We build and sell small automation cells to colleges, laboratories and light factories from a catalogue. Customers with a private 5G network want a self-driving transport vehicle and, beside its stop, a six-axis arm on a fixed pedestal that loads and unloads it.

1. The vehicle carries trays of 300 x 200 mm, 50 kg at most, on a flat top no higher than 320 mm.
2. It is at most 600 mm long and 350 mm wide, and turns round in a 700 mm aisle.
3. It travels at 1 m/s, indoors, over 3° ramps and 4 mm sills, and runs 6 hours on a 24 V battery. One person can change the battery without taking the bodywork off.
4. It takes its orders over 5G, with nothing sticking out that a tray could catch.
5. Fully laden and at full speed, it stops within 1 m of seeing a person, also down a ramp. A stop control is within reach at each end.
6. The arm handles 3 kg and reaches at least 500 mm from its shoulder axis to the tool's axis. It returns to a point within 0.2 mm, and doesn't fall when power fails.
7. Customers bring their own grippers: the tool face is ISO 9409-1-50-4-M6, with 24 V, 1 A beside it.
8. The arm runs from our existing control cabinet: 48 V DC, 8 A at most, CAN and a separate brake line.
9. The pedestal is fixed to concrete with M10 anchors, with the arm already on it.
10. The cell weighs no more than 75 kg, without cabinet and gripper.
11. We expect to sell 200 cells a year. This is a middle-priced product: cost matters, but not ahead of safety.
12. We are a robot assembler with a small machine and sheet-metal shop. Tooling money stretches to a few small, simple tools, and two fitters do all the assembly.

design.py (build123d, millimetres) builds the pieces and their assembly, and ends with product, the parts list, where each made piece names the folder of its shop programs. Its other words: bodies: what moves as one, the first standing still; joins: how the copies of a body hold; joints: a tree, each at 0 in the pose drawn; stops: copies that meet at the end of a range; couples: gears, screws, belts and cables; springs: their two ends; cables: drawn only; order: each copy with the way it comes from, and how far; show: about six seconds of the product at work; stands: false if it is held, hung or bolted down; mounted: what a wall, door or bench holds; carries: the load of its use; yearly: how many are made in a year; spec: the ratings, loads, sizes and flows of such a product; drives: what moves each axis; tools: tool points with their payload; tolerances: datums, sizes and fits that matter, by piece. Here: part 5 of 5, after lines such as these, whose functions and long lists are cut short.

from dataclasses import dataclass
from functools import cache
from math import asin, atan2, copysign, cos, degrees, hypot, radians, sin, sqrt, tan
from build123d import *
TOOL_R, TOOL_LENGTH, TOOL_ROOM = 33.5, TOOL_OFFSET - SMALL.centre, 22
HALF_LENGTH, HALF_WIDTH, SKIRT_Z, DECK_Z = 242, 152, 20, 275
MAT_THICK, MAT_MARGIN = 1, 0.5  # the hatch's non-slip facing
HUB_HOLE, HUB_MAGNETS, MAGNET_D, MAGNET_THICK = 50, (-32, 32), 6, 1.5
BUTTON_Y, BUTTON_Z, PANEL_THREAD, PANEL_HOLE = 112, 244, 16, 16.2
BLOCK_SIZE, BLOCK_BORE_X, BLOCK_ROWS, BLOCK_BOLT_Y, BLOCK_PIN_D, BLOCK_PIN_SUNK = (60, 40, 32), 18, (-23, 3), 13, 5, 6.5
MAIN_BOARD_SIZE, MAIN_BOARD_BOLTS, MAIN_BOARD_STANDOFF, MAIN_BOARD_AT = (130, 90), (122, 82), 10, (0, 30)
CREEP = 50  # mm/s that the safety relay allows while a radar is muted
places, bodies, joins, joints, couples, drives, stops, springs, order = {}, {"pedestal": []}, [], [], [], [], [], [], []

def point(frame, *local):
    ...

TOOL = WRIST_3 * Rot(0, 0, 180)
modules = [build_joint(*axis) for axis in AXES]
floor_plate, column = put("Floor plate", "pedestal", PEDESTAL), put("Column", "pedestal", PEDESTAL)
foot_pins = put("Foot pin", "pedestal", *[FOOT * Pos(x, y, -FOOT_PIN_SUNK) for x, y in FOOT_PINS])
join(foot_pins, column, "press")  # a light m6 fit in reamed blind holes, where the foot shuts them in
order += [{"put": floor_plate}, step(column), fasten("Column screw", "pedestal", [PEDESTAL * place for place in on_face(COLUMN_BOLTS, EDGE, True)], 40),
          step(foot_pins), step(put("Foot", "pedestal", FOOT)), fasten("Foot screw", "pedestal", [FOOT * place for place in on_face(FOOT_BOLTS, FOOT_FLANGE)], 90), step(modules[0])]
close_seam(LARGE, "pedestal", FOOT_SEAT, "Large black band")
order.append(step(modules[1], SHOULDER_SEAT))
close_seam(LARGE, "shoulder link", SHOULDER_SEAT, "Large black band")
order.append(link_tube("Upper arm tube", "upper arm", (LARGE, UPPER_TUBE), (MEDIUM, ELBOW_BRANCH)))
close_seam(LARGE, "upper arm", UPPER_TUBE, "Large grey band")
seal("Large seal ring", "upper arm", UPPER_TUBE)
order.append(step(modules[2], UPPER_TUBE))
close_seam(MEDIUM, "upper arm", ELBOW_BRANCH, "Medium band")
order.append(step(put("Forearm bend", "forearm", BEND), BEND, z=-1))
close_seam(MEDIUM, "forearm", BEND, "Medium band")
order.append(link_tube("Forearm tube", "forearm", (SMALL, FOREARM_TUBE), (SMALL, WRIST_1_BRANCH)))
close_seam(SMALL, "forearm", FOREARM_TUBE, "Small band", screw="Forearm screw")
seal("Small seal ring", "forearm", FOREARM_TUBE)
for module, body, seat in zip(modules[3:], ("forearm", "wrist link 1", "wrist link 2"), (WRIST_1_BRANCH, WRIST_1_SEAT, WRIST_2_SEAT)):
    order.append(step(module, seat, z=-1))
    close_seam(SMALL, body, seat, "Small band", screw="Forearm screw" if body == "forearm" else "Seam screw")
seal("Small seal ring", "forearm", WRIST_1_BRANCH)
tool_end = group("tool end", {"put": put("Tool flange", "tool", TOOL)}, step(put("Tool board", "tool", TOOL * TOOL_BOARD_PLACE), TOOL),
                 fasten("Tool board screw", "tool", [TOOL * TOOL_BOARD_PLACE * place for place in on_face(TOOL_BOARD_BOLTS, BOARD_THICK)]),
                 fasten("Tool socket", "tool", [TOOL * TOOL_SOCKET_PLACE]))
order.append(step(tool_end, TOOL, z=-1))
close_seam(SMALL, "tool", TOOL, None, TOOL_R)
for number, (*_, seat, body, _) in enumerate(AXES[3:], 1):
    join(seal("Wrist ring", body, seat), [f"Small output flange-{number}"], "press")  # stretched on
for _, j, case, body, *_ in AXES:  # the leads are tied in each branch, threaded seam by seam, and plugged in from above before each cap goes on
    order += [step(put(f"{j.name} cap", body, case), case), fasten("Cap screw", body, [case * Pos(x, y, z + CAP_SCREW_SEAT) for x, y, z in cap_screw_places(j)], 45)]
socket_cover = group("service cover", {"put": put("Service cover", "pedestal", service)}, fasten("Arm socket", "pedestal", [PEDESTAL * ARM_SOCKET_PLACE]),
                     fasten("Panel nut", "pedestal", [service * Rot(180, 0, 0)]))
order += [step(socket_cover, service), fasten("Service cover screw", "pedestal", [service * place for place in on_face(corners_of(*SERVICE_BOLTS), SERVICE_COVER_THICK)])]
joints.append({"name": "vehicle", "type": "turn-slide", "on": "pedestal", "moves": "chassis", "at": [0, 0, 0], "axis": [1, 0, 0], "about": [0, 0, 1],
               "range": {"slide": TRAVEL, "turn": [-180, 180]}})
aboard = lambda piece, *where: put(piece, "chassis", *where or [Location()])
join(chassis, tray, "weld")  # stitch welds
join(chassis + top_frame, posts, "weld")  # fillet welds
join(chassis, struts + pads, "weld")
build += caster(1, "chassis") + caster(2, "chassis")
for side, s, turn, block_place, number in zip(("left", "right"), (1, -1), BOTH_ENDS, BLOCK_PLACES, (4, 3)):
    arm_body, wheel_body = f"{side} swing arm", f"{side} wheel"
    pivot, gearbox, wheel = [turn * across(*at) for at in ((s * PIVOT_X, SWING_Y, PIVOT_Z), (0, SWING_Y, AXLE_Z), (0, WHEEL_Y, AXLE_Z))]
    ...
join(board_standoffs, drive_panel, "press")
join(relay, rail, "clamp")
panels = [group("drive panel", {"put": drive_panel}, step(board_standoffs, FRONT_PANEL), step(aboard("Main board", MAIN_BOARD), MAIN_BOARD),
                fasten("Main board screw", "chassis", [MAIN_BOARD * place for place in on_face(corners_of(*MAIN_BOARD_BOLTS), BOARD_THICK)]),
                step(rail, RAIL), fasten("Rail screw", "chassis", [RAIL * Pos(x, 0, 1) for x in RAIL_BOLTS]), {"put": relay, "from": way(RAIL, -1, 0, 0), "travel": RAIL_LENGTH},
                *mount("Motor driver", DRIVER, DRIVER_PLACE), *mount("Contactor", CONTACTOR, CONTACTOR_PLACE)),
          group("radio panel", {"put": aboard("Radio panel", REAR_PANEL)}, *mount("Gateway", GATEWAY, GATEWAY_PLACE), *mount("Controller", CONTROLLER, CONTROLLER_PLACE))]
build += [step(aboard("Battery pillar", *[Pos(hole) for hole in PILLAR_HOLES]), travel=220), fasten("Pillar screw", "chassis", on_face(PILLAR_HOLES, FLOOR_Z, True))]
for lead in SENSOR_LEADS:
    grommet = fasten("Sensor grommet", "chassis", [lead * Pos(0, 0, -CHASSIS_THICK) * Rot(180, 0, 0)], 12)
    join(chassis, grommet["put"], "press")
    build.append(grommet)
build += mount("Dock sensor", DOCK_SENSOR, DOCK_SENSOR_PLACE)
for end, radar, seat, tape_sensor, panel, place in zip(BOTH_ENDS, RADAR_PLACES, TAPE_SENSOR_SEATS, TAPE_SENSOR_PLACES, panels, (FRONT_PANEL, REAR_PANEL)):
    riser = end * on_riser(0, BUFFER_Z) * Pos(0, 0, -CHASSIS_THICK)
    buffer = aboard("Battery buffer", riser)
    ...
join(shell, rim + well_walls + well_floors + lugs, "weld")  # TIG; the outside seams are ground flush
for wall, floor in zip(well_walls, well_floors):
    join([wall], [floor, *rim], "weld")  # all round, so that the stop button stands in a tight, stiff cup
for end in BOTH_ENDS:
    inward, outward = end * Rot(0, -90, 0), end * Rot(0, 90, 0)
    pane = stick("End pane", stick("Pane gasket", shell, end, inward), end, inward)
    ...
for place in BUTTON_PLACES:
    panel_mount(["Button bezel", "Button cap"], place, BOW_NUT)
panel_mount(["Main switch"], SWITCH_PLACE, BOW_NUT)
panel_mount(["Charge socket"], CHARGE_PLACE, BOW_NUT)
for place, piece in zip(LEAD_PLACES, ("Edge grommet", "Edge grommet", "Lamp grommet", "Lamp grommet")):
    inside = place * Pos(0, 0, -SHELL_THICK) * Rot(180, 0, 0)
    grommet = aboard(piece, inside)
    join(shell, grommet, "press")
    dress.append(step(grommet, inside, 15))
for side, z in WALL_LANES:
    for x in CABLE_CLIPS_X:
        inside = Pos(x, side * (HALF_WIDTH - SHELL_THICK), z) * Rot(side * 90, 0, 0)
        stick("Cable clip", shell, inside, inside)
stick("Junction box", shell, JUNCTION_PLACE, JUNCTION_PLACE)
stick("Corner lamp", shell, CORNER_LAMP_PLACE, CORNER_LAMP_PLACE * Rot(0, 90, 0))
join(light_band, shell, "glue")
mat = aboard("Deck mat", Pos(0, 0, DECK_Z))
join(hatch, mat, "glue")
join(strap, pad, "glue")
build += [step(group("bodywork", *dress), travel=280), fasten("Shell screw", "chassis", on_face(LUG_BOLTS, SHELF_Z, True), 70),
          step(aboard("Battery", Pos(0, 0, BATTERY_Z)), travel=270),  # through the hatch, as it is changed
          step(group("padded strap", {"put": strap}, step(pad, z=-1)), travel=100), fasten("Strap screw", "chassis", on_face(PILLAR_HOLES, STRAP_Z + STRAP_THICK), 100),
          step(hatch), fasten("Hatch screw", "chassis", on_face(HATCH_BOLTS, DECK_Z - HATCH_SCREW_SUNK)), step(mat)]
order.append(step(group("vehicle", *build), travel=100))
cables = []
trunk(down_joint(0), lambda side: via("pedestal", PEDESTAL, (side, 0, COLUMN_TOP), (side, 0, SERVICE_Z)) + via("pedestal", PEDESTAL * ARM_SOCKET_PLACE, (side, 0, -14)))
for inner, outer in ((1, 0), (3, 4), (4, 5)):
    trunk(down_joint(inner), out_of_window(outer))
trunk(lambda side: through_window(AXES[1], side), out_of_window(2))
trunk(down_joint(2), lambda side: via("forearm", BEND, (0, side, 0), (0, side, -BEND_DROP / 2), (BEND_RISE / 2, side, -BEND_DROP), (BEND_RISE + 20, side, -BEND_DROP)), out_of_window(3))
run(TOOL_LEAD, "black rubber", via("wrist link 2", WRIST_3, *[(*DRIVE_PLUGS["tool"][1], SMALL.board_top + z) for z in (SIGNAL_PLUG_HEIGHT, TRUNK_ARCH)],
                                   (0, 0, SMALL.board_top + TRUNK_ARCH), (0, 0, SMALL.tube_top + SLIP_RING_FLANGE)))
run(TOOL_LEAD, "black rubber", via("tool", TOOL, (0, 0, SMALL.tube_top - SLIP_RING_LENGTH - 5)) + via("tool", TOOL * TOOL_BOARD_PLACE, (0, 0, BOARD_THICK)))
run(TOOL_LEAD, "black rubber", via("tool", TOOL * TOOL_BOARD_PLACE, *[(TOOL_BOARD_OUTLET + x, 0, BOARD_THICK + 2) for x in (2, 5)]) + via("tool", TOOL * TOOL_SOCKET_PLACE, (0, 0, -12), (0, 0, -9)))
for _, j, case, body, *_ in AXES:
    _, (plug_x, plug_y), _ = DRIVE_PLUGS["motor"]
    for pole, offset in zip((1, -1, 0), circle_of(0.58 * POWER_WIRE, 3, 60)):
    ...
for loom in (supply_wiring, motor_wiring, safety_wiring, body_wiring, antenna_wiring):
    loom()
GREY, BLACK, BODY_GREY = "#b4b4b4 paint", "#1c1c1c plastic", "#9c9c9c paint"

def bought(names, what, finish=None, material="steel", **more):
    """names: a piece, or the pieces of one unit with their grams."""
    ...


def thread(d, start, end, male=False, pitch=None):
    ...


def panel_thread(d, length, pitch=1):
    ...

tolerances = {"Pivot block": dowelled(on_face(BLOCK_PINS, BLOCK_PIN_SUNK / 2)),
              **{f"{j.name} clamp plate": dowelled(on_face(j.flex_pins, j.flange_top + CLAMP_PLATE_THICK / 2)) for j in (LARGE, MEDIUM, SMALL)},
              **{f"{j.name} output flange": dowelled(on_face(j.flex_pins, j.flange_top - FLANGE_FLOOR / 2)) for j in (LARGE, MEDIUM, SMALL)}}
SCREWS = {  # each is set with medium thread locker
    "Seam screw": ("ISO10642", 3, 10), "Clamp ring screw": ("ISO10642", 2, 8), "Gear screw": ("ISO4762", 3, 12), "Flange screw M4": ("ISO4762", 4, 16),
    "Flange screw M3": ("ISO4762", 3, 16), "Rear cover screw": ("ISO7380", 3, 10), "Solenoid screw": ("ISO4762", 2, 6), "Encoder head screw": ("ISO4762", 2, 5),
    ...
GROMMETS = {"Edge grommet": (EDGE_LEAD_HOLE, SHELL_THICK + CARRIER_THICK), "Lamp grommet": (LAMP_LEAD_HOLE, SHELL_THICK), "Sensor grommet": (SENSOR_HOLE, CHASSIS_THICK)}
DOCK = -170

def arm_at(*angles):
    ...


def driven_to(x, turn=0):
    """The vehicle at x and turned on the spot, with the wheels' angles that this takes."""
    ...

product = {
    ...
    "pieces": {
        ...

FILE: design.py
        **bought({"Dock sensor": 30}, "coded RFID safety sensor 24 V 1 W, PL e, two OSSD outputs, 15 mm assured range", "yellow plastic", "plastic"),  # its tag belongs to the site
        **bought("Sensor screw", "ISO7380 M4x8", "stainless steel", "stainless steel 304"),  # not magnetic
        **bought({"Antenna": 4}, "self-adhesive 5G antenna", BLACK, "plastic"),
        **bought({"Safety edge": 90}, "safety edge 18 x 18, 10 mm of overtravel, with 8k2 end resistor, self-adhesive", "black rubber", "rubber"),
        **bought({"Stop button body": 20}, "emergency stop button 16 mm, two NC contacts", "#d8302c plastic", "plastic", threads=panel_thread(PANEL_THREAD, 10)),
        **bought({"Stop button head": 8}, "emergency stop button 16 mm, two NC contacts", "#d8302c plastic", "plastic"),
        **bought({"Button bezel": 12}, "lit push button 16 mm 24 V", "#d8302c plastic", "plastic", threads=panel_thread(PANEL_THREAD, 10)),
        **bought({"Button cap": 1}, "lit push button 16 mm 24 V", "#f4e4e0 plastic", "plastic"),
        **bought({"Main switch": 25}, "key switch 16 mm 24 V 3 A", "stainless steel", threads=panel_thread(PANEL_THREAD, 20)),
        **bought({"Charge socket": 18}, "charge socket M16, four shrouded female contacts (two for the pilot), 10 A, with dust cap", "stainless steel", threads=panel_thread(PANEL_THREAD, 14)),
        **bought({"Panel nut": 3}, "panel nut M16x1", "zinc steel", threads=[thread(PANEL_THREAD, (0, 0, 0), (0, 0, 3), pitch=1)]),
        **bought({"Light band": 35}, "self-adhesive red LED light strip 24 V 6 W, 13 mm", "#e03c38 plastic", "silicone"),
        **bought({"Corner lamp": 3}, "self-adhesive red LED warning lamp 24 V 1 W", "#c8302c plastic", "plastic"),
        **bought({"Junction box": 40}, "flat junction box with 24 spring terminals, self-adhesive", BLACK, "plastic"),
        **bought({"Cable clip": 0.6}, "self-adhesive cable clip", BLACK, "nylon"),
        **{name: {"bought": f"cable grommet for a {hole} mm hole, {length:g} long", "finish": "black rubber", "material": "rubber EPDM", "grams": 0.2} for name, (hole, length) in GROMMETS.items()},
        **bought("Cover magnet", f"MAGNET {MAGNET_D}x{MAGNET_THICK}"), **bought("Block pin", f"ISO2338 {BLOCK_PIN_D}x10"), **bought("Board standoff", f"STANDOFF M3x{MAIN_BOARD_STANDOFF}"),
        **{name: {"bought": f"{standard} M{d}x{length}", "finish": "blackened steel"} for name, (standard, d, length) in SCREWS.items()},
    },
    "tolerances": tolerances,

    "bodies": bodies,
    "joins": joins,
    "joints": joints,
    "couples": couples,
    "stops": stops,
    "springs": springs,
    "drives": drives,
    "tools": [{"on": "Tool flange-1", "at": point(TOOL, 0, 0, -TOOL_LENGTH), "payload_kg": 3}, {"on": "Deck mat-1", "at": [0, 0, DECK_Z + MAT_THICK], "payload_kg": 50}],
    "cables": cables,
    "order": order,
    "stands": False,  # of the arm; the vehicle stands by itself
    "mounted": floor_plate,  # by three M10 floor anchors, which belong to the site
    "carries": [{"on": mat, "newtons": 500}],
    # The mass is an estimate: arm 11 kg, pedestal 19 kg, vehicle 35 kg. Volts and hours are the vehicle's; the arm takes 48 V
    "spec": {"grams": 65000, "volts": 24, "run_hours": 6, "mates": [["Tool flange-1", "PCD 50"]]},
    "show": [
        {"move": {**arm_at(-77, -67, -10, -77, -60, 0), **driven_to(DOCK)}, "seconds": -DOCK / CREEP},  # the vehicle creeps into its dock; the arm turns to the part beside it
        {"move": arm_at(-77, -91, -13, -103, -60, 0), "seconds": 0.6},
        {"move": arm_at(-77, -67, -10, -77, -60, 0), "seconds": 0.6},
        {"move": arm_at(11, -62, -17, -79, -60, 90), "seconds": 1.1},  # over the deck
        {"move": arm_at(11, -83, -20, -103, -60, 90), "seconds": 0.6},  # the part is set down
        {"move": arm_at(11, -62, -17, -79, -60, 90), "seconds": 0.6},
        {"move": {**arm_at(0, 0, 0, 0, 0, 0), **driven_to(300)}, "seconds": 1.6},  # the vehicle leaves
        {"move": driven_to(300, 90), "seconds": 1.1},
    ],
}
